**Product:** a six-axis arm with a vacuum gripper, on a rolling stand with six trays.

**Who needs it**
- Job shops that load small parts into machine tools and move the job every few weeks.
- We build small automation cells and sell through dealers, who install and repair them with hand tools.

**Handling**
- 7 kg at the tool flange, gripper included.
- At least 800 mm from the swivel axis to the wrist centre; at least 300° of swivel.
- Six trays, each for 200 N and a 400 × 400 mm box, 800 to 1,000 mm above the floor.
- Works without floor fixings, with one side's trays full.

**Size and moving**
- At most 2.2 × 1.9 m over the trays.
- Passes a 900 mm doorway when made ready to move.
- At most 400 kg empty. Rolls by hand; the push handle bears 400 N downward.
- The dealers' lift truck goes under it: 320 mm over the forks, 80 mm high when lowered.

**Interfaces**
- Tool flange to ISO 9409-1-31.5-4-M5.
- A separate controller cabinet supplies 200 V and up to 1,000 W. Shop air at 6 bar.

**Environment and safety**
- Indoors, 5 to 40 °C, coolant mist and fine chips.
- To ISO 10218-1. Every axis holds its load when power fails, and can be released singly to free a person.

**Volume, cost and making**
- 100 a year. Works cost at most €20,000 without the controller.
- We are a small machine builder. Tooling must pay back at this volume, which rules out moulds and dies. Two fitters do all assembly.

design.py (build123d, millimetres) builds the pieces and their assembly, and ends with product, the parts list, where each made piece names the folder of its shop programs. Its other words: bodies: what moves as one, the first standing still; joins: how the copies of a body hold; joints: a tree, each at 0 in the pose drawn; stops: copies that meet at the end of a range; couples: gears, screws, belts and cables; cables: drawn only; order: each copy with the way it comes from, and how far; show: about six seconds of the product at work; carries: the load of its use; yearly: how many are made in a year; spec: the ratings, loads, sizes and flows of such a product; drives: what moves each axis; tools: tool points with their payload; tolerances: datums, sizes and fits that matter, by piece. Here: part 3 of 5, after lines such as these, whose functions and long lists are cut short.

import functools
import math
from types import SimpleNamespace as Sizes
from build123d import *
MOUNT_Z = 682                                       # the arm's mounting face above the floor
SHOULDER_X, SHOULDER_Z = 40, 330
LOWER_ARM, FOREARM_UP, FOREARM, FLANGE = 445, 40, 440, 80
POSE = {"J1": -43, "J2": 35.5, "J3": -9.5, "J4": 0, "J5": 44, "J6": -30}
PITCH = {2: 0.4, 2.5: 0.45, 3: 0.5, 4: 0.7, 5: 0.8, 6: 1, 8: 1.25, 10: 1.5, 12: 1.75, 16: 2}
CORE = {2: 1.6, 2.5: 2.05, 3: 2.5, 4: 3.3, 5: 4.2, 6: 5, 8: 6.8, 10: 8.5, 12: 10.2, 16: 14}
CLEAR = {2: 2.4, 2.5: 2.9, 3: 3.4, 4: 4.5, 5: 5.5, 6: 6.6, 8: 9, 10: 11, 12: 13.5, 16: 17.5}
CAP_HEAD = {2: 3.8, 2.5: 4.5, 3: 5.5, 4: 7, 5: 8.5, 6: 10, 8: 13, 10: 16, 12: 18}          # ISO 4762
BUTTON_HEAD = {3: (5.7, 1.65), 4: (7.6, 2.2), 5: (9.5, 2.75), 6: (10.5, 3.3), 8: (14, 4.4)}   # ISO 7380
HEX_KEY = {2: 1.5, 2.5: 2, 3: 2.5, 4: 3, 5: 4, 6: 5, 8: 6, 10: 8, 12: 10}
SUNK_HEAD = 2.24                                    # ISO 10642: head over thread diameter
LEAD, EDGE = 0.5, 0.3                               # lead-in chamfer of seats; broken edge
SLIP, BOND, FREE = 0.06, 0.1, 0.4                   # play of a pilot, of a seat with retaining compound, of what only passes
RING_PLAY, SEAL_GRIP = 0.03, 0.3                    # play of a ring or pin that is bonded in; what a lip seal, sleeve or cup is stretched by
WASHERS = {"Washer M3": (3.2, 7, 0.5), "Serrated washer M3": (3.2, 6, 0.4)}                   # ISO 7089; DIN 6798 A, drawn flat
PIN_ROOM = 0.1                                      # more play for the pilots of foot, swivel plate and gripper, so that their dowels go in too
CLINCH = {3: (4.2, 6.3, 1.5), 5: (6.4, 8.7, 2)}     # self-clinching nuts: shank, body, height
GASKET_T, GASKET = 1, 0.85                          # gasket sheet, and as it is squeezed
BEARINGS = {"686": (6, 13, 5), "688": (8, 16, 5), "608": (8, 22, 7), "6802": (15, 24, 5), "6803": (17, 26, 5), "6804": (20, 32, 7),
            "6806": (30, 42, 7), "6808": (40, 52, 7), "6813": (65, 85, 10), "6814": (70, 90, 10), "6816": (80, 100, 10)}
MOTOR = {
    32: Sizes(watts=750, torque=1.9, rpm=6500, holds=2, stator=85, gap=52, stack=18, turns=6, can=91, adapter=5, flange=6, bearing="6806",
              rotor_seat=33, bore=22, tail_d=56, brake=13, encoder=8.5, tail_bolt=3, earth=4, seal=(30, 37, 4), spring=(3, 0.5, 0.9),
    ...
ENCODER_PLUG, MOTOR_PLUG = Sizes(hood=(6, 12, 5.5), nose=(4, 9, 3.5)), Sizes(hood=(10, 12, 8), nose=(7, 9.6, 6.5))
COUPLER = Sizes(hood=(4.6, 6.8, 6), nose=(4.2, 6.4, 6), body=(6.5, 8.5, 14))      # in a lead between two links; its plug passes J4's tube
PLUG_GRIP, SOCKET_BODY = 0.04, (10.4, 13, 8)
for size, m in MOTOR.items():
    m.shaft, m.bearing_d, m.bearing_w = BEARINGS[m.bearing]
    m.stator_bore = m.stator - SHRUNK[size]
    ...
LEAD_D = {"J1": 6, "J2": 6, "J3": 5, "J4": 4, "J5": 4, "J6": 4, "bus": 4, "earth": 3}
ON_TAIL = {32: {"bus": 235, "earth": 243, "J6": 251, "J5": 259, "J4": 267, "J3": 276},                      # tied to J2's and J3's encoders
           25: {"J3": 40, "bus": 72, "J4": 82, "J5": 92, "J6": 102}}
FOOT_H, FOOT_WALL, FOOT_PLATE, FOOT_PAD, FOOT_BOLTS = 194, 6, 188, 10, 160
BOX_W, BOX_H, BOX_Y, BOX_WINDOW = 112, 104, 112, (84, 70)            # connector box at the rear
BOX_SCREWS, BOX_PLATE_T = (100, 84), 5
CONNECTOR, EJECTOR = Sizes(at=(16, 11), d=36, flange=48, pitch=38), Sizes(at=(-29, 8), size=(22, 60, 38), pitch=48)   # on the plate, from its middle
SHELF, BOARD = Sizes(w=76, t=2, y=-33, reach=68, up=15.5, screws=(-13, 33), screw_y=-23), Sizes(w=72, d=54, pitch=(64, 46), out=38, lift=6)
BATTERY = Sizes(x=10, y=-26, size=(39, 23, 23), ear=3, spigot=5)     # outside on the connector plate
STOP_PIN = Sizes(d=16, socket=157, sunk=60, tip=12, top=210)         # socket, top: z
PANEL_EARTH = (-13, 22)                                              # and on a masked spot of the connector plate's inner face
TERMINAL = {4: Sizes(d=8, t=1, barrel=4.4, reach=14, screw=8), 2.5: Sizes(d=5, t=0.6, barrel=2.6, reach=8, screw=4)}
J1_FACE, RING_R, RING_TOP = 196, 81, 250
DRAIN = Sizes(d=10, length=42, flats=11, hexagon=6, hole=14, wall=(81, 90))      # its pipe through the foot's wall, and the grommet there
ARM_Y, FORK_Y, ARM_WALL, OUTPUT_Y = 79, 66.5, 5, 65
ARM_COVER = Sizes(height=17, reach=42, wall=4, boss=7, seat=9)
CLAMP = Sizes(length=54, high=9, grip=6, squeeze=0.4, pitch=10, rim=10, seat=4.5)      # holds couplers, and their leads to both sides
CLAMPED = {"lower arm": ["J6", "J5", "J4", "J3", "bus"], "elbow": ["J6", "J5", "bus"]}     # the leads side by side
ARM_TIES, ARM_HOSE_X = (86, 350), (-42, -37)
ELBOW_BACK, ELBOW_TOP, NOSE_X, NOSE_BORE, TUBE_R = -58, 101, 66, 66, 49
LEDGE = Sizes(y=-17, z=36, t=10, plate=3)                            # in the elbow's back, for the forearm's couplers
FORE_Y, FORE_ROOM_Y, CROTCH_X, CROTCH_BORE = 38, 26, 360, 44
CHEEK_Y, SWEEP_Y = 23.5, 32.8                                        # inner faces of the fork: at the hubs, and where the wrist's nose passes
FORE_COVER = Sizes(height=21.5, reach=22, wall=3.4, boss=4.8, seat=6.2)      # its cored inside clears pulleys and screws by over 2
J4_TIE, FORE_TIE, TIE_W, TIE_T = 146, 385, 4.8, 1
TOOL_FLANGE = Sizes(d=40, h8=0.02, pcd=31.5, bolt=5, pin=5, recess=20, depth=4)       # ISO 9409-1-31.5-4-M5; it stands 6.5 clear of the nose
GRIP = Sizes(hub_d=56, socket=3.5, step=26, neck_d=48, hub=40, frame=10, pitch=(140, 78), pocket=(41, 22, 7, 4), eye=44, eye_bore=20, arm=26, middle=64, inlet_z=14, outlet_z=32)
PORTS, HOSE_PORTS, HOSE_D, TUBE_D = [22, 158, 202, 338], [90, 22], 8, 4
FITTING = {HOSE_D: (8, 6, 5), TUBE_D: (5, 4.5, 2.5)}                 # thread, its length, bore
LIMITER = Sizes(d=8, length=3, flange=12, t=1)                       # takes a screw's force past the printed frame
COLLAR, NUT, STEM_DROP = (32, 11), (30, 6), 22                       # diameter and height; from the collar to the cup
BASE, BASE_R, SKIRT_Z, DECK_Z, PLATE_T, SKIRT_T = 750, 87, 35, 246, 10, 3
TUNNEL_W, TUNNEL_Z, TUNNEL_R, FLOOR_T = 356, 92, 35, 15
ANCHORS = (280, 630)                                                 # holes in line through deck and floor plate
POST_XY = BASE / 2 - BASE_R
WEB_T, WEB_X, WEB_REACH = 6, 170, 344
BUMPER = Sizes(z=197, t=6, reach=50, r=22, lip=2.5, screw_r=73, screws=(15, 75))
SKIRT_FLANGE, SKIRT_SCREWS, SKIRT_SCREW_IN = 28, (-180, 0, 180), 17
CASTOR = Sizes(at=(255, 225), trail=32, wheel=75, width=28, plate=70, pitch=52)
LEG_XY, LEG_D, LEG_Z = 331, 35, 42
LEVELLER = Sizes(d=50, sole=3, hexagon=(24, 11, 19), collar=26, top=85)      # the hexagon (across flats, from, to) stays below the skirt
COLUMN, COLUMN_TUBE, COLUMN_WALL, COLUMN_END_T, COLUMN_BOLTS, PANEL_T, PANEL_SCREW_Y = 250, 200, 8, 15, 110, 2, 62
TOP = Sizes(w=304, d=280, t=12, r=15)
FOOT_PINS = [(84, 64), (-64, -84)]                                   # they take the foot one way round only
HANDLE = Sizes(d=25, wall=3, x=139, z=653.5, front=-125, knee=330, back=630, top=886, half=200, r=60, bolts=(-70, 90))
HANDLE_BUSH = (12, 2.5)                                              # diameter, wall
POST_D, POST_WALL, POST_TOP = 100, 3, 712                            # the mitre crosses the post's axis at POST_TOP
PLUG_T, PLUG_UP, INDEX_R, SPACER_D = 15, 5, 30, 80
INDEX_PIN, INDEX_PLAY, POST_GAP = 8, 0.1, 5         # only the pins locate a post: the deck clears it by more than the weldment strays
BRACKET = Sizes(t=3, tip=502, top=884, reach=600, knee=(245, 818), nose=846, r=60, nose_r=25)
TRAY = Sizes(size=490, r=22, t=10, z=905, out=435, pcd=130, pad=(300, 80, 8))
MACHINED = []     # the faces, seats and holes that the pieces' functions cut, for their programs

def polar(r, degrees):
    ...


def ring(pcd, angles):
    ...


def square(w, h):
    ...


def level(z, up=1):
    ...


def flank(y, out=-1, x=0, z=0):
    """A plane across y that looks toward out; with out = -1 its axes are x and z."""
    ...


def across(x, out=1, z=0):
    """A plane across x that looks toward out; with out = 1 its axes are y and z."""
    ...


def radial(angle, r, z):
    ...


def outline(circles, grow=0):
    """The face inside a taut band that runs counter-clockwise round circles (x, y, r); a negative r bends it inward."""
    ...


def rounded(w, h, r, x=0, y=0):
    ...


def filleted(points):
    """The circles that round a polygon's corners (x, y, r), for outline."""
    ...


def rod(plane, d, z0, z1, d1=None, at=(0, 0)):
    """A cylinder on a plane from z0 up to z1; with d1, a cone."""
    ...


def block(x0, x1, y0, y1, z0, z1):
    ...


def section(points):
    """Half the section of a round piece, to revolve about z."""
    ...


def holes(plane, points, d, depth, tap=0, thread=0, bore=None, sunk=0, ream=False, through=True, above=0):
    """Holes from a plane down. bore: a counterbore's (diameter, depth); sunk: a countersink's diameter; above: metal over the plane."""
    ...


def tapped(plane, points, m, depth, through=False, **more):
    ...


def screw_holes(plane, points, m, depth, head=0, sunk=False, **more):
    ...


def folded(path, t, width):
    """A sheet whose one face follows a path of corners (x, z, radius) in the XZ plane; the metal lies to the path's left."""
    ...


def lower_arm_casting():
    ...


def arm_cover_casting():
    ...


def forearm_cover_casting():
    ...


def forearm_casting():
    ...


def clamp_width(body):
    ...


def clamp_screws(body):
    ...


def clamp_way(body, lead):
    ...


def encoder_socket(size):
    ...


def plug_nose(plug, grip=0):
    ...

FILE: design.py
def make_crotch_plug():
    with BuildPart() as plug:
        revolve(section([(0, 1.5), (CROTCH_BORE + 4, 1.5, LEAD), (CROTCH_BORE + 4, 0), (CROTCH_BORE + 0.3, 0), (CROTCH_BORE + 0.3, -6, LEAD),
                         (CROTCH_BORE - 3, -6), (CROTCH_BORE - 3, 0), (0, 0)]), Axis.Z)
    return plug.part


# ================================================================ the foot's electrics and stops
def box_plate(t):
    with BuildPart() as plate:
        with BuildSketch():
            RectangleRounded(BOX_W - 1, BOX_H - 6, 5)
        extrude(amount=t)
    return plate.part


def make_connector_plate():
    """x runs toward the stand's -x, y up, z to the rear."""
    face, (cx, cy), (ex, ey) = level(BOX_PLATE_T), CONNECTOR.at, EJECTOR.at
    with BuildPart() as plate:
        add(box_plate(BOX_PLATE_T))
        with Locations(CONNECTOR.at):
            Hole(CONNECTOR.d / 2 + 0.25)
        with Locations(EJECTOR.at):
            Hole(3)
        tapped(face, [(cx + x, cy + y) for x, y in square(CONNECTOR.pitch, CONNECTOR.pitch)] + [(ex, ey + side * EJECTOR.pitch / 2) for side in (-1, 1)], 3, BOX_PLATE_T, through=True)
        tapped(face, [PANEL_EARTH], 4, BOX_PLATE_T, through=True)
        screw_holes(face, [(x, SHELF.screw_y) for x in SHELF.screws], 3, BOX_PLATE_T)
        holes(face, [(BATTERY.x, SHELF.screw_y)], BATTERY.spigot, BOX_PLATE_T)
        screw_holes(face, square(*BOX_SCREWS), 4, BOX_PLATE_T)
    return plate.part


def make_connector_gasket():
    with BuildPart() as sheet:
        add(box_plate(GASKET_T))
        extrude(outline(rounded(*BOX_WINDOW, 8)), GASKET_T, mode=Mode.SUBTRACT)
        with GridLocations(*BOX_SCREWS, 2, 2):
            Hole(CLEAR[4] / 2)
    return sheet.part


def make_socket_gasket():
    with BuildPart() as sheet:
        with BuildSketch():
            RectangleRounded(CONNECTOR.flange, CONNECTOR.flange, 5)
            Circle(CONNECTOR.d / 2 + 0.25, mode=Mode.SUBTRACT)
            with GridLocations(CONNECTOR.pitch, CONNECTOR.pitch, 2, 2):
                Circle(CLEAR[3] / 2, mode=Mode.SUBTRACT)
        extrude(amount=GASKET_T)
    return sheet.part


def make_ejector_gasket():
    """Its middle hole grips the valve's lead, and keeps it off the plate's edge."""
    with BuildPart() as sheet:
        with BuildSketch():
            RectangleRounded(*EJECTOR.size[:2], 3)
            with GridLocations(0, EJECTOR.pitch / 2, 1, 3):
                Circle(1.6, mode=Mode.SUBTRACT)
        extrude(amount=GASKET_T)
    return sheet.part


def make_board_shelf():
    """x runs into the foot from the connector plate, z up from the plate's middle."""
    with BuildPart() as shelf:
        upright, tray = folded([(0, SHELF.y + SHELF.up, 0), (0, SHELF.y, 2 * SHELF.t), (SHELF.reach, SHELF.y, 0)], SHELF.t, SHELF.w)
        add([rod(level(SHELF.y), 4.2, 0, SHELF.t, at=(BOARD.out + x, y)) for y, x in square(*BOARD.pitch)], mode=Mode.SUBTRACT)
        holes(across(0, -1), [(x, SHELF.screw_y) for x in SHELF.screws], CLINCH[3][0], SHELF.t)
        holes(across(0, -1), [(BATTERY.x, SHELF.screw_y)], BATTERY.spigot, SHELF.t)
    return shelf.part


def make_brake_board():
    with BuildPart() as board:
        with BuildSketch():
            RectangleRounded(BOARD.w, BOARD.d, 2)
            with GridLocations(*BOARD.pitch, 2, 2):
                Circle(1.6, mode=Mode.SUBTRACT)
        extrude(amount=1.6)
    return board.part


def make_standoff():
    with BuildPart() as standoff:
        revolve(section([(3, 0), (4.2, 0), (4.2, BOARD.lift + SHELF.t), (3, BOARD.lift + SHELF.t)]), Axis.Z)
    return standoff.part


def make_base_connector():
    c = CONNECTOR
    with BuildPart() as socket:
        revolve(section([(0, -16), (c.d, -16, 1), (c.d, 3), (c.d + 2, 3), (c.d + 2, 22, 1), (c.d - 3, 22), (c.d - 3, 8), (0, 8)]), Axis.Z)
        extrude(outline(rounded(c.flange, c.flange, 5)), 3)
        add(block(-1.5, 1.5, c.d / 2 - 3.5, c.d / 2 - 1, 8, 20))                                       # key
        screw_holes(level(3), square(c.pitch, c.pitch), 3, 3)
    return socket.part


def make_vacuum_ejector():
    """Valve, ejector and vacuum switch in one block: air comes in below, vacuum and blow-off leave at the top."""
    w, h, d = EJECTOR.size
    with BuildPart() as unit:
        extrude(outline(rounded(w, h, 3)), 4)
        extrude(level(4) * outline(rounded(w, h - 22, 3)), d - 4)
        add([rod(flank(0, y, 0, z), 12, 0, h / 2 - 10) for y, z in ((1, 17), (1, 30), (-1, 24))])
        screw_holes(level(4), [(0, side * EJECTOR.pitch / 2) for side in (-1, 1)], 3, 4)
    return unit.part


def make_battery_box():
    """On the connector plate's outer face. The cell is changed under its lid, with the controller on; its lead passes in the spigot."""
    b, (w, h, d), ears = BATTERY, BATTERY.size, [(x, SHELF.screw_y) for x in SHELF.screws]
    with BuildPart() as box:
        extrude(outline(rounded(w, h, 3, b.x, b.y)), d)
        extrude(outline([(*p, 4) for p in ears]), b.ear)
        add(rod(Plane.XY, b.spigot - BOND, -BOX_PLATE_T - SHELF.t, 0, at=(b.x, SHELF.screw_y)))
        screw_holes(level(b.ear), ears, 3, b.ear)
    return box.part


def make_stop_pin():
    """Quenched and tempered to 34 HRC (900 MPa, 11 % elongation), with no notch where it bends; z is the foot's."""
    p, d = STOP_PIN, STOP_PIN.d - RING_PLAY
    with BuildPart() as pin:
        revolve(section([(0, p.socket - p.sunk), (d, p.socket - p.sunk, 1.5), (d, FOOT_H - 4), (p.tip, J1_FACE), (p.tip, p.top, 1), (0, p.top)]), Axis.Z)
    return pin.part


def make_drain_pipe():
    """z = 0 lies on J1's reducer; the drain plug is in its outer end."""
    with BuildPart() as pipe:
        add([rod(Plane.XY, 6, -5, 0), rod(Plane.XY, DRAIN.d, 0, DRAIN.length)])
        with BuildSketch(level(DRAIN.length)):
            RegularPolygon(DRAIN.flats / 2, 6, major_radius=False)
        extrude(amount=-DRAIN.hexagon)
        holes(level(DRAIN.length), [(0, 0)], 3.5, DRAIN.length + 5, bore=(6, 7))
    return pipe.part


def make_drain_grommet():
    bore, d, length = DRAIN.d - SEAL_GRIP, DRAIN.hole + SEAL_GRIP, DRAIN.wall[1] - DRAIN.wall[0]
    with BuildPart() as grommet:
        revolve(section([(bore, -length), (d, -length, LEAD), (d, 0), (d + 3, 0), (d + 3, 1.5, LEAD), (bore, 1.5)]), Axis.Z)
    return grommet.part


def make_earth_terminal(m):
    t = TERMINAL[m]
    with BuildPart() as terminal:
        extrude(outline([(0, 0, t.d / 2), (t.d, 0, t.barrel / 2)]), t.t)
        add(rod(across(0, 1, t.barrel / 2 + 0.1), t.barrel, 0.75 * t.d, t.reach))
        screw_holes(level(t.t), [(0, 0)], m, t.t)
    return terminal.part


def make_coupler_socket():
    with BuildPart() as part:
        Box(*COUPLER.body, align=(Align.CENTER, Align.CENTER, Align.MIN))
        add(plug_nose(COUPLER), mode=Mode.SUBTRACT)
    return part.part

def make_coupler_clamp(body):
    """Each coupler has a pocket that keeps it shut, and its lead at both ends a groove that is lower than it is thick."""
    c, (high, wide, long) = CLAMP, COUPLER.body
    with BuildPart() as clamp:
        with BuildSketch():
            RectangleRounded(clamp_width(body), c.length, c.rim - 2)
        extrude(amount=c.high)
        for lead in CLAMPED[body]:
            d = LEAD_D[lead]
            with Locations((clamp_way(body, lead), 0)):
                for size in ((d + 0.3, c.length, d - c.squeeze), (d + 0.3, c.length - 2 * c.grip, high), (wide + 0.3, long + COUPLER.hood[2] + 0.3, high)):
                    Box(*size, align=(Align.CENTER, Align.CENTER, Align.MIN), mode=Mode.SUBTRACT)
        screw_holes(level(c.high), clamp_screws(body), 4, c.high, head=c.high - c.seat)
    return clamp.part


def make_coupler_plate():
    """The floor of the elbow's clamp."""
    with BuildPart() as plate:
        with BuildSketch():
            RectangleRounded(clamp_width("elbow"), CLAMP.length, CLAMP.rim - 2)
            with Locations(*clamp_screws("elbow")):
                Circle(CLEAR[4] / 2, mode=Mode.SUBTRACT)
        extrude(amount=LEDGE.plate)
    return plate.part


def on_tail(size, lead):
    """Where a lead lies on J2's or J3's encoder, about that motor's axis."""
    return polar((MOTOR[size].tail_d + LEAD_D[lead]) / 2, ON_TAIL[size][lead])


def make_tail_tie(size):
    """Holds the leads to the motor's tail, so that the joint twists them between here and the lower arm's clamp, and not at a plug."""
    socket = [tuple(spot(encoder_socket(size), -3.5, side * ENCODER_PLUG.hood[1] / 2, 0))[:2] for side in (-1, 1)]
    leads = [(x + u, y + v) for lead in ON_TAIL[size] for x, y in [on_tail(size, lead)] for u, v in ring(LEAD_D[lead], range(0, 360, 15))]
    return strap(ring(MOTOR[size].tail_d, range(0, 360, 10)) + socket + leads, 40)


# ================================================================ gripper
def make_gripper_hub():
    """z = 0 lies on the tool flange, whose rim centres it. Two inlets and four outlets meet in its middle."""
    f, g = TOOL_FLANGE, GRIP
    with BuildPart() as hub:
        revolve(section([(0, 0), (f.d + PIN_ROOM, 0), (f.d + PIN_ROOM, -g.socket, LEAD), (g.hub_d, -g.socket, 1.5), (g.hub_d, g.step, 1.5),
                         (g.neck_d, g.step), (g.neck_d, g.hub, LEAD), (0, g.hub)]), Axis.Z)
        screw_holes(level(g.hub), ring(f.pcd, [45, 135, 225, 315]), f.bolt, g.hub)
        holes(level(0, -1), ring(f.pcd, [180]), f.pin, 7, ream=True, through=False)
        holes(level(g.hub), [(0, 0)], CORE[6], g.hub - g.inlet_z + 3, tap=6, thread=7, through=False)
        for angle in HOSE_PORTS:
            holes(radial(angle, g.hub_d / 2, g.inlet_z), [(0, 0)], CORE[5], g.hub_d / 2 - 1, through=False)
            holes(radial(angle, g.hub_d / 2, g.inlet_z), [(0, 0)], CORE[8], 10, tap=8, thread=8, through=False)
        for angle in PORTS:
            holes(radial(angle, g.neck_d / 2, g.outlet_z), [(0, 0)], CORE[5], g.neck_d / 2 - 1, tap=5, thread=6, through=False)
    return hub.part


def make_gripper_frame():
    g, f = GRIP, TOOL_FLANGE
    eyes = [(g.pitch[0] / 2 * sx, g.pitch[1] / 2 * sy) for sx, sy in ((1, -1), (1, 1), (-1, 1), (-1, -1))]
    waists = [(g.pitch[0] / 2 - 20, 0, -11), (0, g.pitch[1] / 2 + 33, -44), (20 - g.pitch[0] / 2, 0, -11), (0, -g.pitch[1] / 2 - 33, -44)]
    with BuildPart() as frame:
        extrude(outline([c for eye, waist in zip(eyes, waists) for c in ((*eye, g.eye / 2), waist)]), g.frame)
        chamfer(frame.edges().filter_by(Plane.XY), 1.5)
        with Locations(*eyes):
            Hole(g.eye_bore / 2 + 0.2)
        reach, length, width, depth = g.pocket
        with BuildSketch(level(g.frame)):                             # a pocket in each arm
            for angle in (math.degrees(math.atan2(y, x)) for x, y in eyes):
                with Locations(polar(reach, angle)):
                    SlotOverall(length, width, rotation=angle)
        extrude(amount=-depth, mode=Mode.SUBTRACT)
        holes(level(g.frame), ring(f.pcd, [45, 135, 225, 315]), LIMITER.d - 0.1, g.frame, bore=(LIMITER.flange + 0.6, g.frame - LIMITER.length))
    return frame.part


def make_limiter():
    k, bore = LIMITER, CLEAR[TOOL_FLANGE.bolt]
    with BuildPart() as bush:
        revolve(section([(bore, 0), (k.d, 0, EDGE), (k.d, k.length), (k.flange, k.length), (k.flange, k.length + k.t), (bore, k.length + k.t)]),
                Axis.Z)
    return bush.part


def collar(d, height):
    """The spigots of collar and nut meet in the frame's eye, and lock each other on the stem."""
    half = GRIP.frame / 2
    with BuildPart() as part:
        revolve(section([(0, -half), (GRIP.eye_bore, -half, LEAD), (GRIP.eye_bore, 0), (d, 0, LEAD), (d, height, 2), (0, height)]), Axis.Z)
        tapped(level(height), [(0, 0)], 10, height + half, through=True)
    return part.part


def make_stem_collar():
    d, height = COLLAR
    with BuildPart() as part:
        add(collar(d, height))
        MACHINED.append(Sizes(kind="flutes", plane=level(height), d=6, points=ring(d + 3, range(0, 360, 45)), depth=height))
        add([rod(Plane.XY, 6, 0, height, at=p) for p in ring(d + 3, range(0, 360, 45))], mode=Mode.SUBTRACT)
    return part.part


def make_stem_nut():
    return collar(*NUT)


def make_stem():
    """Hollow cup holder, M10, with a push-in fitting for 4 mm tube; z = 0 is the frame's upper face."""
    under = GRIP.frame + COLLAR[1]
    neck = under + STEM_DROP
    with BuildPart() as stem:
        revolve(section([(3, -19), (8, -19, LEAD), (8, -12), (10, -12, LEAD), (10, under + 1), (12, under + 1), (12, neck, LEAD),
                         (8, neck), (8, neck + 8), (10.5, neck + 8), (8, neck + 10.5), (3, neck + 10.5)]), Axis.Z)      # the barb holds the cup
        with BuildSketch(level(under + 1)):
            RegularPolygon(7, 6, major_radius=False)
            Circle(1.5, mode=Mode.SUBTRACT)
        extrude(amount=5)
    return stem.part


def make_cup():
    with BuildPart() as cup:
        revolve(section([(8 - SEAL_GRIP, 0), (20, 0, LEAD), (20, 9), (38, 13), (65, 23), (64, 24), (36, 16), (14, 11),
                         (14, 8), (8 - SEAL_GRIP, 8)]), Axis.Z)
    return cup.part


def make_fitting(tube):
    """Straight push-in fitting."""
    m, length, bore = FITTING[tube]
    with BuildPart() as fitting:
        revolve(section([(bore, -length), (m, -length), (m, 0), (tube + 4, 0, EDGE), (tube + 4, 8), (tube + 2.5, 8), (tube + 2.5, 10), (bore, 10)]),
                Axis.Z)
    return fitting.part


def strap(points, head):
    """A cable tie drawn taut round points, in the XY plane; its head lies toward an angle."""
    ways = [Vector(polar(1, a)) for a in range(0, 360, 10)]
    reach = [max(way.dot(Vector(p)) for p in points) for way in ways]
    hull = []
    for a, p, b, q in zip(ways, reach, ways[1:] + ways[:1], reach[1:] + reach[:1]):
        corner = Vector(p * b.Y - q * a.Y, q * a.X - p * b.X) / a.cross(b).Z
        if all((corner - other).length > 0.4 for other in hull):
            hull.append(corner)
    circles = [(c.X, c.Y, 0) for c in hull]
    with BuildPart() as tie:
        extrude(level(-TIE_W / 2) * outline(circles, TIE_T + 0.08), TIE_W)
        extrude(level(-TIE_W / 2) * outline(circles, 0.08), TIE_W, mode=Mode.SUBTRACT)
        corner = max(hull, key=Vector(polar(1, head)).dot)
        add(Pos(corner) * Rot(0, 0, head) * block(TIE_T / 2, 4, -3, 3, -TIE_W / 2 - 0.8, TIE_W / 2 + 0.8))
    return tie.part


def girth(solids, plane, y0, hoses):
    """Points round a cheek with its cover and the hoses on it, where a tie lies; the plane's y is the link's."""
    band = plane * block(-200, 200, y0, 200, -TIE_W / 2, TIE_W / 2)
    points = [plane.to_local_coords(v) for solid in solids for v in (solid & band).tessellate(0.02, 0.1)[0]]
    return [(p.X, p.Y) for p in points] + [(x + u, y + v) for x, y in hoses for u, v in ring(HOSE_D + 0.6, range(0, 360, 15))]


def make_arm_tie(k):
    cover = flank(ARM_Y + GASKET, 1) * arm_cover_casting()[0].mirror(Plane.XZ)
    return strap(girth([lower_arm_casting()[0], cover], level(ARM_TIES[k]), FORK_Y,
                       [(ARM_HOSE_X[k] + side * (HOSE_D / 2 + 0.2), ARM_HOSE_Y) for side in (-1, 1)]), 170)


def make_forearm_tie():
    cover = flank(FORE_Y + GASKET, 1) * forearm_cover_casting()[0]
    return strap(girth([forearm_casting()[0], cover], FORE_TIE_PLANE, SWEEP_Y, [(side * (HOSE_D / 2 + 0.2), FORE_HOSE_Y) for side in (-1, 1)]), 10)


def make_roll_tie():
    return strap(ring(2 * TUBE_R, range(0, 360, 10)) + [(side * (HOSE_D / 2 + 0.2) + u, ROLL_HOSE_Y + v) for side in (-1, 1)
                                                        for u, v in ring(HOSE_D + 0.6, range(0, 360, 15))], 10)


ARM_HOSE_Y, FORE_HOSE_Y, ROLL_HOSE_Y = (y + HOSE_D / 2 + 0.3 for y in (ARM_Y + GASKET + ARM_COVER.height, FORE_Y + GASKET + FORE_COVER.height, TUBE_R))
FORE_TIE_PLANE = Plane((FORE_TIE, 0, 0), (0, 0, -1), (1, 0, 0))


# ================================================================ stand
# The cut edges of trays, plates, skirts, panels and bracket skins are broken by EDGE before they are bent, welded and coated.
# Those of the tubes and of the hidden plates are brushed too, and drawn sharp
FLOOR_TOP, DECK_UNDER, COLUMN_TOP = TUNNEL_Z + FLOOR_T, DECK_Z - PLATE_T, MOUNT_Z - TOP.t
POSTS = [(sx * POST_XY, sy * POST_XY, math.degrees(math.atan2(sy, sx))) for sx in (-1, 1) for sy in (-1, 0, 1)]          # x, y, the way its bracket points
QUARTERS = [Rot(0, 0, a) for a in (0, 90, 180, 270)]


def four_times(points):
    return [tuple((turn * Pos(*p)).position)[:2] for turn in QUARTERS for p in points]


def bumper_screws():
    return [(POST_XY + x, POST_XY + y) for x, y in ring(2 * BUMPER.screw_r, BUMPER.screws)]


def skirt_screws():
    return [(x, SKIRT_SCREW_IN - BASE / 2) for x in SKIRT_SCREWS]


def castor_screws():
    return [(x + u, y + v) for x, y in square(2 * CASTOR.at[0], 2 * CASTOR.at[1]) for u, v in square(CASTOR.pitch, CASTOR.pitch)]


def index_pins():
    return [(x + u, y + v) for x, y, a in POSTS for u, v in ring(2 * INDEX_R, (a, a + 180))]


def break_edges(part, t):
    """Chamfers the edges where a cut meets either face of a sheet, t thick."""
    def square_cut(edge):
        normals = [face.normal_at(edge @ 0.5) for face in part.faces() if edge in face.edges()]
        return abs(normals[0].dot(normals[-1])) < 0.01 and abs(edge.length - t) > 0.01
    chamfer(part.edges().filter_by(square_cut), EDGE)


def make_deck():
    with BuildPart() as deck:
        with BuildSketch():
            RectangleRounded(BASE, BASE, BASE_R)
            with Locations(*[p[:2] for p in POSTS]):
                Circle(POST_D / 2 + POST_GAP, mode=Mode.SUBTRACT)
            with GridLocations(*ANCHORS, 2, 2):
                Circle(CLEAR[12] / 2, mode=Mode.SUBTRACT)
            with GridLocations(COLUMN_BOLTS, COLUMN_BOLTS, 2, 2):
                Circle(CLEAR[12] / 2, mode=Mode.SUBTRACT)
        extrude(amount=PLATE_T)
        break_edges(deck.part, PLATE_T)
        screw_holes(level(PLATE_T), four_times(skirt_screws()), 5, PLATE_T)
        tapped(level(PLATE_T), four_times(bumper_screws()), 5, PLATE_T, through=True)
    return deck.part


def make_floor_plate():
    """The tunnel's roof; it carries castors, legs and posts"""
    with BuildPart() as plate:
        with BuildSketch():
            RectangleRounded(BASE - 2 * SKIRT_T - 0.2, BASE - 2 * SKIRT_T - 0.2, BASE_R - SKIRT_T - 0.1)
            with GridLocations(COLUMN_BOLTS, COLUMN_BOLTS, 2, 2):
                Circle(18, mode=Mode.SUBTRACT)                        # the key reaches the column's bolts
            with GridLocations(2 * LEG_XY, 2 * LEG_XY, 2, 2):
                Circle(9, mode=Mode.SUBTRACT)                         # the spindles of the raised feet
            with GridLocations(*ANCHORS, 2, 2):
                Circle(CLEAR[12] / 2 + POST_GAP, mode=Mode.SUBTRACT)
        extrude(amount=FLOOR_T)
        break_edges(plate.part, FLOOR_T)
        screw_holes(level(FLOOR_T), [p[:2] for p in POSTS], 12, FLOOR_T)
        tapped(level(FLOOR_T), castor_screws(), 6, FLOOR_T, through=True)
        holes(level(FLOOR_T), index_pins(), INDEX_PIN, FLOOR_T, ream=True)
    return plate.part


def make_tunnel_wall():
    with BuildPart() as wall:
        with BuildSketch():
            Rectangle(BASE - 2 * SKIRT_T - 2, TUNNEL_Z - SKIRT_Z, align=(Align.CENTER, Align.MIN))
        extrude(amount=SKIRT_T)
        break_edges(wall.part, SKIRT_T)
    return wall.part


def make_web():
    """Four, set like a pinwheel round the column's bolts"""
    length, height = WEB_X + WEB_REACH - WEB_T / 2, DECK_UNDER - FLOOR_TOP
    with BuildPart() as web:
        with BuildSketch():
            Rectangle(length, height, align=Align.MIN)
            with Locations(*[(x, height / 2) for x in (85, 250, 440)]):
                SlotOverall(100, 60, mode=Mode.SUBTRACT)
        extrude(amount=WEB_T)
    return web.part


def make_leg():
    with BuildPart() as leg:
        revolve(section([(0, 0), (LEG_D, 0, 1), (LEG_D, TUNNEL_Z - LEG_Z), (0, TUNNEL_Z - LEG_Z)]), Axis.Z)
        holes(level(0, -1), [(0, 0)], CORE[16], TUNNEL_Z - LEG_Z, tap=16, thread=TUNNEL_Z - LEG_Z)
    return leg.part


def make_levelling_foot():
    f, (flats, low, high) = LEVELLER, LEVELLER.hexagon
    with BuildPart() as foot:
        revolve(section([(0, f.sole), (f.d, f.sole), (f.d, 7), (40, low), (20, low), (20, f.collar), (16, f.collar), (16, f.top, 1), (0, f.top)]),
                Axis.Z)
        with BuildSketch(level(low)):
            RegularPolygon(flats / 2, 6, major_radius=False)
        extrude(amount=high - low)
    return foot.part


def make_foot_sole():
    """Its grip on the floor takes J1's peak torque."""
    with BuildPart() as sole:
        revolve(section([(0, 0), (LEVELLER.d, 0, 1), (LEVELLER.d, LEVELLER.sole), (0, LEVELLER.sole)]), Axis.Z)
    return sole.part


def make_castor_plate():
    with BuildPart() as plate:
        extrude(level(TUNNEL_Z - 3) * outline(rounded(CASTOR.plate, CASTOR.plate, 8)), 3)
        add([rod(Plane.XY, 48, TUNNEL_Z - 7, TUNNEL_Z - 3), rod(Plane.XY, 14, TUNNEL_Z - 12, TUNNEL_Z - 7),
             rod(Plane.XY, 22, TUNNEL_Z - 14, TUNNEL_Z - 12)])
        screw_holes(level(TUNNEL_Z), square(CASTOR.pitch, CASTOR.pitch), 6, 3)
    return plate.part


def make_castor_fork():
    c, top, axle = CASTOR, TUNNEL_Z - 7.1, CASTOR.wheel / 2 + 0.5
    with BuildPart() as fork:
        add(rod(Plane.XY, 52, top - 4.8, top))
        for y in (c.width / 2 + 4, -c.width / 2 - 1):
            extrude(flank(y) * outline([(c.trail, axle, 11), (16, top - 3, 2), (-16, top - 3, 2)]), 3)
        add(rod(flank(0, 1, c.trail, axle), 8, -c.width / 2 - 6, c.width / 2 + 6))
        add(rod(Plane.XY, 14.1, top - 6, top), mode=Mode.SUBTRACT)
    return fork.part


def make_castor_wheel():
    d, w = CASTOR.wheel, CASTOR.width / 2
    with BuildPart() as wheel:
        revolve(section([(8.1, -w - 0.9), (18, -w - 0.9), (18, 4 - w), (d - 18, 4 - w), (d - 16, -w), (d, -w, 3), (d, w, 3), (d - 16, w),
                         (d - 18, w - 4), (18, w - 4), (18, w + 0.9), (8.1, w + 0.9)]), Axis.Z)
    return wheel.part


def make_side_skirt(tunnel=False):
    """x points in from the base's edge."""
    with BuildPart() as skirt:
        folded([(SKIRT_FLANGE, DECK_UNDER, 0), (0, DECK_UNDER, 2 * SKIRT_T), (0, SKIRT_Z, 0)], SKIRT_T, 2 * POST_XY - 1.5)
        if tunnel:
            extrude(across(0) * outline(rounded(TUNNEL_W, 2 * TUNNEL_Z, TUNNEL_R)), SKIRT_T, mode=Mode.SUBTRACT)
        break_edges(skirt.part, SKIRT_T)
        holes(level(DECK_UNDER), [(SKIRT_SCREW_IN, y) for y in SKIRT_SCREWS], CLINCH[5][0], SKIRT_T)
    return skirt.part


def make_end_skirt():
    return make_side_skirt(tunnel=True)


def make_corner_skirt():
    with BuildPart() as corner:
        folded([(0, 0, 0), (BASE_R, 0, BASE_R), (BASE_R, BASE_R, 0)], SKIRT_T, DECK_UNDER - SKIRT_Z)
        break_edges(corner.part, SKIRT_T)
    return corner.part


def make_bumper():
    """About the corner post's axis; z = 0 lies on the deck."""
    b, inner, drop = BUMPER, BASE_R + 0.3, DECK_Z - BUMPER.z

    def plan(r):
        return outline(filleted([(-b.reach, -b.reach, 0), (r, -b.reach, 0), (r, r, r), (-b.reach, r, 0)]))

    with BuildPart() as bumper:
        extrude(level(-drop) * plan(inner + b.t), drop + b.lip)
        fillet(bumper.faces().sort_by(Axis.Z)[0].edges().filter_by(GeomType.LINE).filter_by(lambda e: min(e.center().X, e.center().Y) < 1 - b.reach),
               b.r)
        extrude(level(-drop) * plan(inner), drop, mode=Mode.SUBTRACT)
        extrude(level(0) * plan(b.screw_r - 9), b.lip, mode=Mode.SUBTRACT)
        screw_holes(level(b.lip), ring(2 * b.screw_r, b.screws), 5, b.lip)
    return bumper.part


def make_column_tube():
    with BuildPart() as tube:
        with BuildSketch():
            RectangleRounded(COLUMN_TUBE, COLUMN_TUBE, 2 * COLUMN_WALL)
            RectangleRounded(COLUMN_TUBE - 2 * COLUMN_WALL, COLUMN_TUBE - 2 * COLUMN_WALL, COLUMN_WALL, mode=Mode.SUBTRACT)
        extrude(amount=COLUMN_TOP - DECK_Z - 2 * COLUMN_END_T)
    return tube.part


def make_column_end():
    side = COLUMN - 2 * PANEL_T
    with BuildPart() as plate:
        with BuildSketch():
            RectangleRounded(side, side - 0.6, 5)
            Circle(20, mode=Mode.SUBTRACT)                            # vents the weld
        extrude(amount=COLUMN_END_T)
        tapped(level(COLUMN_END_T), square(COLUMN_BOLTS, COLUMN_BOLTS), 12, COLUMN_END_T, through=True)
        for out in (-1, 1):
            tapped(across(out * side / 2, out, COLUMN_END_T / 2), [(-PANEL_SCREW_Y, 0), (PANEL_SCREW_Y, 0)], 4, 8)
    return plate.part


def make_column_panel():
    """Half the column's cladding; z runs from its open side to its face, y along the column."""
    half, height = COLUMN / 2, COLUMN_TOP - DECK_Z - 1
    with BuildPart() as panel:
        folded([(half, 0.3, 0), (half, half, 2 * PANEL_T), (-half, half, 2 * PANEL_T), (-half, 0.3, 0)], PANEL_T, height)
        break_edges(panel.part, PANEL_T)
        add([rod(across(0), CLEAR[4] + 0.5, -half, half, at=(side * (height + 1 - COLUMN_END_T) / 2, PANEL_SCREW_Y)) for side in (-1, 1)],
            mode=Mode.SUBTRACT)
    return panel.part


def handle_bolts():
    return [(side * HANDLE.x, y) for side in (-1, 1) for y in HANDLE.bolts]


def make_top_plate():
    with BuildPart() as plate:
        with BuildSketch():
            RectangleRounded(TOP.w, TOP.d, TOP.r)
        extrude(amount=TOP.t)
        break_edges(plate.part, TOP.t)
        screw_holes(level(TOP.t), square(COLUMN_BOLTS, COLUMN_BOLTS), 12, TOP.t, sunk=True)
        tapped(level(TOP.t), square(FOOT_BOLTS, FOOT_BOLTS), 10, TOP.t, through=True)
        tapped(level(TOP.t), handle_bolts(), 6, TOP.t, through=True)
        holes(level(TOP.t), FOOT_PINS, 6, TOP.t, ream=True)
    return plate.part


def handle_corners():
    h = HANDLE
    half = [(h.x, h.front, h.z), (h.x, h.knee, h.z), (h.half, h.back, h.top)]
    return half + [(-x, y, z) for x, y, z in half[::-1]]


def make_handle():
    h = HANDLE
    with BuildPart() as handle:
        with BuildLine():
            FilletPolyline(*handle_corners(), radius=h.r)
        with BuildSketch(flank(h.front, 1, h.x, h.z)):
            Circle(h.d / 2)
            Circle(h.d / 2 - h.wall, mode=Mode.SUBTRACT)
        sweep()
        holes(level(h.z + h.d / 2), handle_bolts(), HANDLE_BUSH[0] + 0.1, h.d)
    return handle.part


def make_handle_bush():
    """Welded through the handle, so that its bolt can't crush the tube."""
    d, wall = HANDLE_BUSH
    with BuildPart() as bush:
        with BuildSketch():
            Circle(d / 2)
            Circle(d / 2 - wall, mode=Mode.SUBTRACT)
        extrude(amount=COLUMN_TOP - HANDLE.z + HANDLE.d / 2)
    return bush.part


def make_handle_plug():
    d, bore = HANDLE.d, HANDLE.d - 2 * HANDLE.wall
    with BuildPart() as plug:
        revolve(section([(bore - 4, -12), (bore + 0.06, -12, LEAD), (bore + 0.06, 0), (d, 0), (d, 3, 1), (0, 3), (0, 0), (bore - 4, 0)]), Axis.Z)
    return plug.part


def make_post():
    """x points along its bracket."""
    with BuildPart() as post:
        with BuildSketch(level(FLOOR_TOP)):
            Circle(POST_D / 2)
            Circle(POST_D / 2 - POST_WALL, mode=Mode.SUBTRACT)
        extrude(amount=POST_TOP + POST_D - FLOOR_TOP)
        split(bisect_by=Plane((0, 0, POST_TOP), z_dir=(-1, 0, 1)), keep=Keep.BOTTOM)
    return post.part


def make_post_plug():
    """Welded into the post's foot, in the bracket's jig, for its bolt and for the two pins that put its tray back in place"""
    with BuildPart() as plug:
        with BuildSketch():
            Circle(POST_D / 2 - POST_WALL - 0.1)
        extrude(amount=PLUG_T)
        tapped(level(0, -1), [(0, 0)], 12, PLUG_T, through=True)
        holes(level(0, -1), ring(2 * INDEX_R, (0, 180)), INDEX_PIN + INDEX_PLAY, PLUG_T, sunk=INDEX_PIN + 3)
    return plug.part


def make_post_spacer():
    """Fills the room under the plug, inside its weld, so that the bolt clamps solid steel"""
    with BuildPart() as spacer:
        with BuildSketch():
            Circle(SPACER_D / 2)
            Circle(CLEAR[12] / 2, mode=Mode.SUBTRACT)
            with PolarLocations(INDEX_R, 2):
                Circle(CLEAR[INDEX_PIN] / 2, mode=Mode.SUBTRACT)
        extrude(amount=PLUG_UP)
    return spacer.part


def bracket_edges():
    """The lower edge from the nose to the post, and the upper one from the post to the nose: corners (x, z, radius)."""
    b = BRACKET
    return [(b.reach, b.top, 0), (b.reach, b.nose, b.nose_r), (*b.knee, b.r), (0, b.tip, 0)], [(0, POST_TOP, 0), (b.top - POST_TOP, b.top, b.r)]


def make_bracket_side():
    lower, upper = bracket_edges()
    with BuildPart() as side:
        extrude(outline(filleted(lower[::-1] + upper[::-1])), BRACKET.t)
    return side.part


def make_bracket_top():
    b, (_, upper), half = BRACKET, bracket_edges(), POST_D / 2 + BRACKET.t
    with BuildPart() as skin:
        slope, _ = folded([(-half, POST_TOP - half, 0), upper[1], (b.reach + b.t, b.top, 0)], b.t, 2 * half)
        with BuildSketch(slope):                                      # its end is the lid of the mitred post
            Rectangle(half * math.sqrt(2), 2 * half, align=(Align.MIN, Align.CENTER))
            with Locations((half * math.sqrt(2), 0)):
                Ellipse(half * math.sqrt(2) - 0.5, half, mode=Mode.SUBTRACT)
        extrude(amount=b.t, mode=Mode.SUBTRACT)
        break_edges(skin.part, b.t)
    return skin.part


def make_bracket_belly():
    b, (lower, _), r = BRACKET, bracket_edges(), POST_D / 2 + 0.2
    with BuildPart() as skin:
        slope = folded(lower, b.t, POST_D + 2 * b.t)[-1]
        with BuildSketch(Plane((0, 0, b.tip), slope.x_dir, slope.z_dir)):            # notch round the post
            Ellipse(r / abs(slope.x_dir.X), r)
        extrude(amount=b.t, mode=Mode.SUBTRACT)
        break_edges(skin.part, b.t)
    return skin.part


def tray_screws():
    return ring(TRAY.pcd, [22.5, 157.5, 202.5, 337.5])


def make_tray_pad():
    length, width, t = TRAY.pad
    with BuildPart() as pad:
        with BuildSketch():
            RectangleRounded(length, width, 10)
        extrude(amount=t)
        tapped(level(t), tray_screws(), 6, t, through=True)
    return pad.part


def make_tray():
    """Eight holes: it stays square to the base on a straight or a diagonal bracket."""
    with BuildPart() as tray:
        with BuildSketch():
            RectangleRounded(TRAY.size, TRAY.size, TRAY.r)
        extrude(amount=TRAY.t)
        break_edges(tray.part, TRAY.t)
        screw_holes(level(TRAY.t), ring(TRAY.pcd, [22.5 + 45 * k for k in range(8)]), 6, TRAY.t, sunk=True)
    return tray.part


# ================================================================ standard parts
def socket(af, top, depth):
    return Solid.extrude(level(top) * Face(Wire.make_polygon(ring(af / math.cos(math.pi / 6), range(0, 360, 60)))), (0, 0, -depth))


def make_screw(standard, m, length):
    tip = [(0, -length), (m, -length, min(0.12 * m, 0.6))]
    key = HEX_KEY[m] if standard == "ISO4762" else HEX_KEY[sorted(HEX_KEY)[sorted(HEX_KEY).index(m) - 1]]
    if standard == "ISO4762":
        head, top = [(m, 0), (CAP_HEAD[m], 0), (CAP_HEAD[m], m, 0.1 * m), (0, m)], m
    elif standard == "ISO7380":
        d, top = BUTTON_HEAD[m]
        head = [(m, 0), (d, 0), (d, 0.15 * top), (0.9 * d, 0.4 * top), (0.68 * d, 0.75 * top), (0.42 * d, top), (0, top)]
    elif standard == "ISO10642":
        head, top = [(m, -(SUNK_HEAD - 1) * m / 2), (SUNK_HEAD * m, 0), (0, 0)], 0
    else:
        head, top, key = [(m, 0), (0, 0)], 0, m / 2
    with BuildPart() as screw:
        revolve(section(tip + head), Axis.Z)
        add(socket(key, top, 0.55 * m if standard == "ISO4762" else 0.35 * m), mode=Mode.SUBTRACT)
    return screw.part


def make_clinch_nut(m):
    shank, body, height = CLINCH[m]
    with BuildPart() as nut:
        revolve(section([(m, -0.9), (shank, -0.9), (shank, 0), (body, 0), (body, height), (m, height)]), Axis.Z)
    return nut.part


def make_washer(bore, d, t):
    with BuildPart() as washer:
        revolve(section([(bore, 0), (d, 0), (d, t), (bore, t)]), Axis.Z)
    return washer.part


def make_dowel(d, length):
    with BuildPart() as pin:
        revolve(section([(0, 0), (d, 0, 0.1 * d), (d, length, 0.1 * d), (0, length)]), Axis.Z)
    return pin.part


def make_bearing_ring(code, outer):
    """The balls are drawn as a band on the outer ring, which runs in the inner ring's groove"""
    bore, d, width = BEARINGS[code]
    race, side = bore + 0.32 * (d - bore) + 0.1 * outer, width / 3 + 0.03 * outer
    groove = race - 0.07 * (d - bore)
    track = [(race, 0), (race, side), (groove, side), (groove, width - side), (race, width - side), (race, width)]
    with BuildPart() as part:
        revolve(section(track + [(d if outer else bore, z, EDGE) for z in (width, 0)]), Axis.Z)
    return part.part


ON_STAND = Pos(0, 0, MOUNT_Z)
TURRET = ON_STAND * Rot(0, 0, POSE["J1"] - 90)
LOWER = TURRET * Pos(SHOULDER_X, 0, SHOULDER_Z) * Rot(0, POSE["J2"], 0)
ELBOW = LOWER * Pos(0, 0, LOWER_ARM) * Rot(0, POSE["J3"], 0)
FORE_AT = ELBOW * Pos(0, 0, FOREARM_UP) * Rot(POSE["J4"], 0, 0)
WRIST = FORE_AT * Pos(FOREARM, 0, 0) * Rot(0, POSE["J5"], 0)
TOOL = WRIST * Rot(POSE["J6"], 0, 0) * across(FLANGE).location
FRAME = {"stand": ON_STAND, "turret": TURRET, "lower arm": LOWER, "elbow": ELBOW, "forearm": FORE_AT, "wrist": WRIST, "tool": TOOL}
FLIP = Rot(180, 0, 0)

PLACES, BODIES, FASTENERS, JOINS, ORDER, JOINTS, COUPLES, DRIVES, CABLES, STOPS = {}, {"stand": []}, {}, [], [], [], [], [], [], []
SOCKETS = {}                                        # of each motor: its frame, size, body, and the copies that its two plugs go into


def on(frame, plane):
    return frame * plane.location


def spot(frame, *p):
    return (frame * Pos(*p)).position


def heading(frame, *way):
    return spot(frame, *way) - frame.position


def listed(v):
    return [round(c, 5) for c in v]


def copies(piece, body, places):
    """Places copies of a piece on a body, and gives their names."""
    names = []
    for place in places if isinstance(places, list) else [places]:
        PLACES.setdefault(piece, []).append(place)
        names.append(f"{piece}-{len(PLACES[piece])}")
    BODIES.setdefault(body, []).extend(names)
    return names


def step(steps, names, frame, travel, way=(0, 0, 1)):
    """The next step of an order: it comes from the side that way points to, in frame, or from the opposite one if travel is negative."""
    steps.append({"put": names, "from": listed(heading(frame, *way) * math.copysign(1, travel)), "travel": abs(travel)} if steps else {"put": names})


def put(steps, piece, body, places, travel=0, way=(0, 0, 1), join=None, to=()):
    names = copies(piece, body, places)
    step(steps, names, places[0] if isinstance(places, list) else places, travel, way)
    JOINS.extend([name, other, join] for name in names for other in to)
    return names[0]


def by_path(steps, moves):
    """The last step takes these straight moves, from its place outward."""
    steps[-1] = {"put": steps[-1]["put"], "path": [listed(move) for move in moves]}


def group(name, steps):
    ORDER.append({"group": name, "steps": steps})
    return ["@" + name]


def screws(steps, standard, m, length, body, frame, points, travel=0, washer=None):
    """Cap screws are of class 12.9. All are set in thread locker, which also seals those that pass a wall."""
    if washer:
        put(steps, washer, body, [frame * Pos(*p) for p in points], travel or 20)
        frame = frame * Pos(0, 0, WASHERS[washer][2])
    piece = {"ISO4762": "Cap", "ISO7380": "Button", "ISO10642": "Countersunk", "ISO4026": "Plug"}[standard] + f" screw M{m}x{length}"
    FASTENERS[piece] = f"{standard} M{m}x{length}"
    return put(steps, piece, body, [frame * Pos(*p) for p in points], travel or length + 12)


def dowels(steps, d, length, body, frame, points, to, travel=0, join="press"):
    FASTENERS[f"Dowel {d}x{length}"] = f"ISO2338 {d}x{length}"
    put(steps, f"Dowel {d}x{length}", body, [frame * Pos(*p) for p in points], travel or length + 5, join=join, to=[to])


def bearing(steps, code, frame, inner_body, outer_body, travel):
    rings = copies(f"Bearing {code} inner ring", inner_body, frame) + copies(f"Bearing {code} outer ring", outer_body, frame)
    step(steps, rings, frame, travel)
    return rings


def pressed(*pairs):
    """Bearing rings; in aluminium with retaining compound."""
    JOINS.extend([a, b, "press"] for a, b in pairs)


def bonded(*pairs):
    """On a shaft, with retaining compound; a flat carries the torque."""
    JOINS.extend([a, b, "glue"] for a, b in pairs)


def hinge(name, parent, body, frame, way=(0, 0, 1), **more):
    JOINTS.append({"name": name, "type": "hinge", "on": parent, "moves": body, "at": listed(frame.position),
                   "axis": listed(heading(frame, *way)), **more})


def cable(d, corners, finish="black rubber", bend=3.3):
    """A cable from corner (body, point) to corner, bent at each with a radius of bend diameters or what the room gives."""
    legs = [b[1] - a[1] for a, b in zip(corners, corners[1:])]
    ways, least = [leg.normalized() for leg in legs], 1.5 * d if d < HOSE_D else 60
    wants = [0, *(max(bend * d * math.tan(math.radians(a.get_angle(b) / 2)), least) for a, b in zip(ways, ways[1:])), 0]
    shares = [min(1, 0.95 * leg.length / (a + b or 1)) for leg, a, b in zip(legs, wants, wants[1:])]
    through = [[corners[0][0], listed(corners[0][1]), listed(ways[0])]]
    for k, (body, p) in enumerate(corners[1:-1], 1):
        back = wants[k] * min(shares[k - 1], shares[k])
        through += [[body, listed(p - ways[k - 1] * back), listed(ways[k - 1])], [body, listed(p + ways[k] * back), listed(ways[k])]]
    CABLES.append({"d": d, "finish": finish, "through": through + [[corners[-1][0], listed(corners[-1][1]), listed(ways[-1])]]})


def at(body, *p):
    return body, spot(FRAME[body], *p)


# ================================================================ the stand goes together
def weld_base():
    steps = []
    floor = put(steps, "Floor plate", "stand", Pos(0, 0, TUNNEL_Z))
    for x, y in square(2 * LEG_XY, 2 * LEG_XY):
        put(steps, "Leg", "stand", Pos(x, y, LEG_Z), -20, join="weld", to=[floor])
    for out in (-1, 1):
        put(steps, "Tunnel wall", "stand", on(Pos(), across(out * TUNNEL_W / 2, out, SKIRT_Z)), -20, (0, 1, 0), "weld", [floor])
    webs = [put(steps, "Web", "stand", on(turn, flank(-WEB_X + WEB_T / 2, -1, WEB_T / 2 - WEB_X, FLOOR_TOP)), 150, (0, 1, 0), "weld", [floor])
            for turn in QUARTERS]
    deck = put(steps, "Deck", "stand", Pos(0, 0, DECK_UNDER), 20, join="weld", to=webs)
    for turn in QUARTERS:
        put(steps, "Corner skirt", "stand", turn * Pos(POST_XY, -BASE / 2, (SKIRT_Z + DECK_UNDER) / 2) * Rot(-90, 0, 0), 100, (1, 0, -1),
            "weld", [floor, deck])
    ORDER.append({"put": group("base", steps)})
    return floor

def fit_feet():
    """A foot screws up to let the stand roll, and as far down to level it; its listed range ends at the floor"""
    for k, (x, y) in enumerate(square(2 * LEG_XY, 2 * LEG_XY), 1):
        foot, sole = (copies(piece, f"foot {k}", Pos(x, y, 0))[0] for piece in ("Levelling foot", "Foot sole"))
        step(ORDER, [foot, sole], Pos(), -60)
        bonded((sole, foot))
        lift = (LEG_Z - LEVELLER.collar) / PITCH[16] * 360
        JOINTS.append({"name": f"foot {k}", "type": "screw", "on": "stand", "moves": f"foot {k}", "at": [x, y, 0], "axis": [0, 0, 1],
                       "pitch": PITCH[16], "range": [0, lift]})
        STOPS.append({"joint": f"foot {k}", "at": lift, "between": [foot, f"Leg-{k}"]})
    for k, (x, y) in enumerate(square(2 * CASTOR.at[0], 2 * CASTOR.at[1]), 1):
        swivel = Pos(x, y, 0) * Rot(0, 0, 0 if x > 0 else 180)
        axle = on(swivel, flank(0, 1, CASTOR.trail, CASTOR.wheel / 2 + 0.5))
        step(ORDER, copies("Castor plate", "stand", swivel) + copies("Castor fork", f"castor {k}", swivel) + copies("Castor wheel", f"wheel {k}", axle), swivel, -80)
        hinge(f"castor {k}", "stand", f"castor {k}", swivel * Pos(0, 0, TUNNEL_Z - 9))
        hinge(f"wheel {k}", f"castor {k}", f"wheel {k}", axle)
    screws(ORDER, "ISO7380", 6, 12, "stand", on(Pos(), level(TUNNEL_Z - 3, -1)), castor_screws(), 100)


def fit_column():
    steps, upper = [], COLUMN_TOP - COLUMN_END_T
    end = put(steps, "Column end", "stand", Pos(0, 0, DECK_Z))
    tube = put(steps, "Column tube", "stand", Pos(0, 0, DECK_Z + COLUMN_END_T), 20, join="weld", to=[end])
    put(steps, "Column end", "stand", Pos(0, 0, upper), 20, join="weld", to=[tube])
    step(ORDER, group("column", steps), Pos(), 30)
    screws(ORDER, "ISO4762", 12, 25, "stand", on(Pos(), level(DECK_UNDER, -1)), square(COLUMN_BOLTS, COLUMN_BOLTS), 200)
    for turn in QUARTERS[::2]:
        put(ORDER, "Column panel", "stand", on(turn, flank(0, -1, 0, (DECK_Z + COLUMN_TOP) / 2)), 135)
    for out in (-1, 1):
        screws(ORDER, "ISO7380", 4, 8, "stand", on(Pos(), across(out * COLUMN / 2, out, (DECK_Z + COLUMN_TOP) / 2)),
               square(2 * PANEL_SCREW_Y, upper - DECK_Z))
    top = put(ORDER, "Top plate", "stand", Pos(0, 0, COLUMN_TOP), 20)
    screws(ORDER, "ISO10642", 12, 25, "stand", ON_STAND, square(COLUMN_BOLTS, COLUMN_BOLTS))
    dowels(ORDER, 6, 20, "stand", ON_STAND * Pos(0, 0, -11), FOOT_PINS, top)
    steps = []
    handle = put(steps, "Handle", "stand", Pos())
    put(steps, "Handle bush", "stand", [Pos(*p, HANDLE.z - HANDLE.d / 2) for p in handle_bolts()], 35, join="weld", to=[handle])
    put(steps, "Handle plug", "stand", [on(Pos(), flank(HANDLE.front, -1, side * HANDLE.x, HANDLE.z)) for side in (-1, 1)], 20,
        join="press", to=[handle])
    step(ORDER, group("handle", steps), Pos(), 300, (0, 1, 0))
    screws(ORDER, "ISO7380", 6, 40, "stand", on(Pos(), level(HANDLE.z - HANDLE.d / 2, -1)), [(x, -y) for x, y in handle_bolts()])


def fit_posts():
    """Before the skirts, so that a hand guides each onto its pins."""
    half = POST_D / 2
    put(ORDER, "Post spacer", "stand", [Pos(x, y, FLOOR_TOP) * Rot(0, 0, angle) for x, y, angle in POSTS], 160)
    for k, (x, y, angle) in enumerate(POSTS, 1):
        steps, frame = [], Pos(x, y, 0) * Rot(0, 0, angle)
        post = put(steps, "Post", "stand", frame)
        put(steps, "Post plug", "stand", frame * Pos(0, 0, FLOOR_TOP + PLUG_UP), -30, join="weld", to=[post])
        sides = [put(steps, "Bracket side", "stand", on(frame, flank(at_y)), travel, join="weld", to=[post])
                 for at_y, travel in ((-half, 20), (half + BRACKET.t, -20))]
        put(steps, "Bracket belly", "stand", frame, 120, (1, 0, -0.2), "weld", sides + [post])
        top = put(steps, "Bracket top", "stand", frame, 60, join="weld", to=sides + [post])
        put(steps, "Tray pad", "stand", frame * Pos(TRAY.out, 0, BRACKET.top + BRACKET.t), 20, join="weld", to=[top])
        step(ORDER, group(f"post {k}", steps), frame, 160)
    screws(ORDER, "ISO4762", 12, 35, "stand", on(Pos(), level(TUNNEL_Z, -1)), [p[:2] for p in POSTS], 100)


def fit_trays():
    for x, y, angle in POSTS:
        frame = Pos(x, y, 0) * Rot(0, 0, angle) * Pos(TRAY.out, 0, TRAY.z)
        put(ORDER, "Tray", "stand", frame * Rot(0, 0, -angle) * Pos(0, 0, -TRAY.t), 20)
        screws(ORDER, "ISO10642", 6, 16, "stand", frame, tray_screws())


def fit_skirts():
    for k, turn in enumerate(QUARTERS):
        steps, edge = [], turn * Pos(-BASE / 2, 0, 0)
        skirt = put(steps, "End skirt" if k % 2 else "Side skirt", "stand", edge)
        put(steps, "Clinch nut 5", "stand", [edge * Pos(SKIRT_SCREW_IN, y, DECK_UNDER - SKIRT_T) * FLIP for y in SKIRT_SCREWS], 10,
            join="press", to=[skirt])
        step(ORDER, group(f"skirt {k + 1}", steps), edge, -40, (1, 0, 0))
    for turn in QUARTERS:
        put(ORDER, "Corner bumper", "stand", turn * Pos(POST_XY, POST_XY, DECK_Z), 60)
        for length, z, points, outward in ((16, DECK_Z, skirt_screws(), (0, -600, 0)), (12, DECK_Z + BUMPER.lip, bumper_screws(), (600, 600, 0))):
            screws(ORDER, "ISO7380", 5, length, "stand", turn * Pos(0, 0, z), points)
            by_path(ORDER, [(0, 0, length + 12), heading(turn, *outward)])      # in under the brackets


# ================================================================ the arm goes together
def earth(steps, body, frame, m=4, travel=150):
    put(steps, "Earth terminal" if m == 4 else "Small earth terminal", body, frame, 10)
    screws(steps, "ISO4762", m, TERMINAL[m].screw, body, frame * Pos(0, 0, TERMINAL[m].t), [(0, 0)], travel)


def to_terminal(body, frame, m=4, run=11):
    return [(body, spot(frame, TERMINAL[m].reach + out, 0, TERMINAL[m].barrel / 2 + 0.1)) for out in (run, 0)]


def wire_motor(size, frame, body, terminal):
    """From the power socket to the winding, to the housing's earth screw and, in the small motor, to the brake's coil."""
    m = MOTOR[size]
    socket_face = m.back - (0 if size > 17 else m.brake)
    wires = [(1.3, *p, m.stack_back - m.turns, colour) for p, colour in zip(ring(1.56, (180, 60, -60)), ("red", "white", "blue"))]
    for d, x, y, z, colour in wires + [(1, 0, y, m.back - 4, "yellow") for y in (-3.1, -4.5) if size == 17]:
        cable(d, [(body, spot(frame, x - m.lead_r, y, z)), (body, spot(frame, x - m.lead_r, y, socket_face))], f"{colour} plastic")
    if size == 17:
        start = [(body, spot(frame, -m.power_r - 2.5, 5.5, socket_face + up)) for up in (0, 6)]
    else:
        start = [(body, spot(frame, -m.power_r, SOCKET_BODY[2] / 2 + out, m.back - 4)) for out in (0, 4)]
    cable(1.3 if size > 17 else 1, start + to_terminal(body, terminal, m.earth, 3), "green plastic")
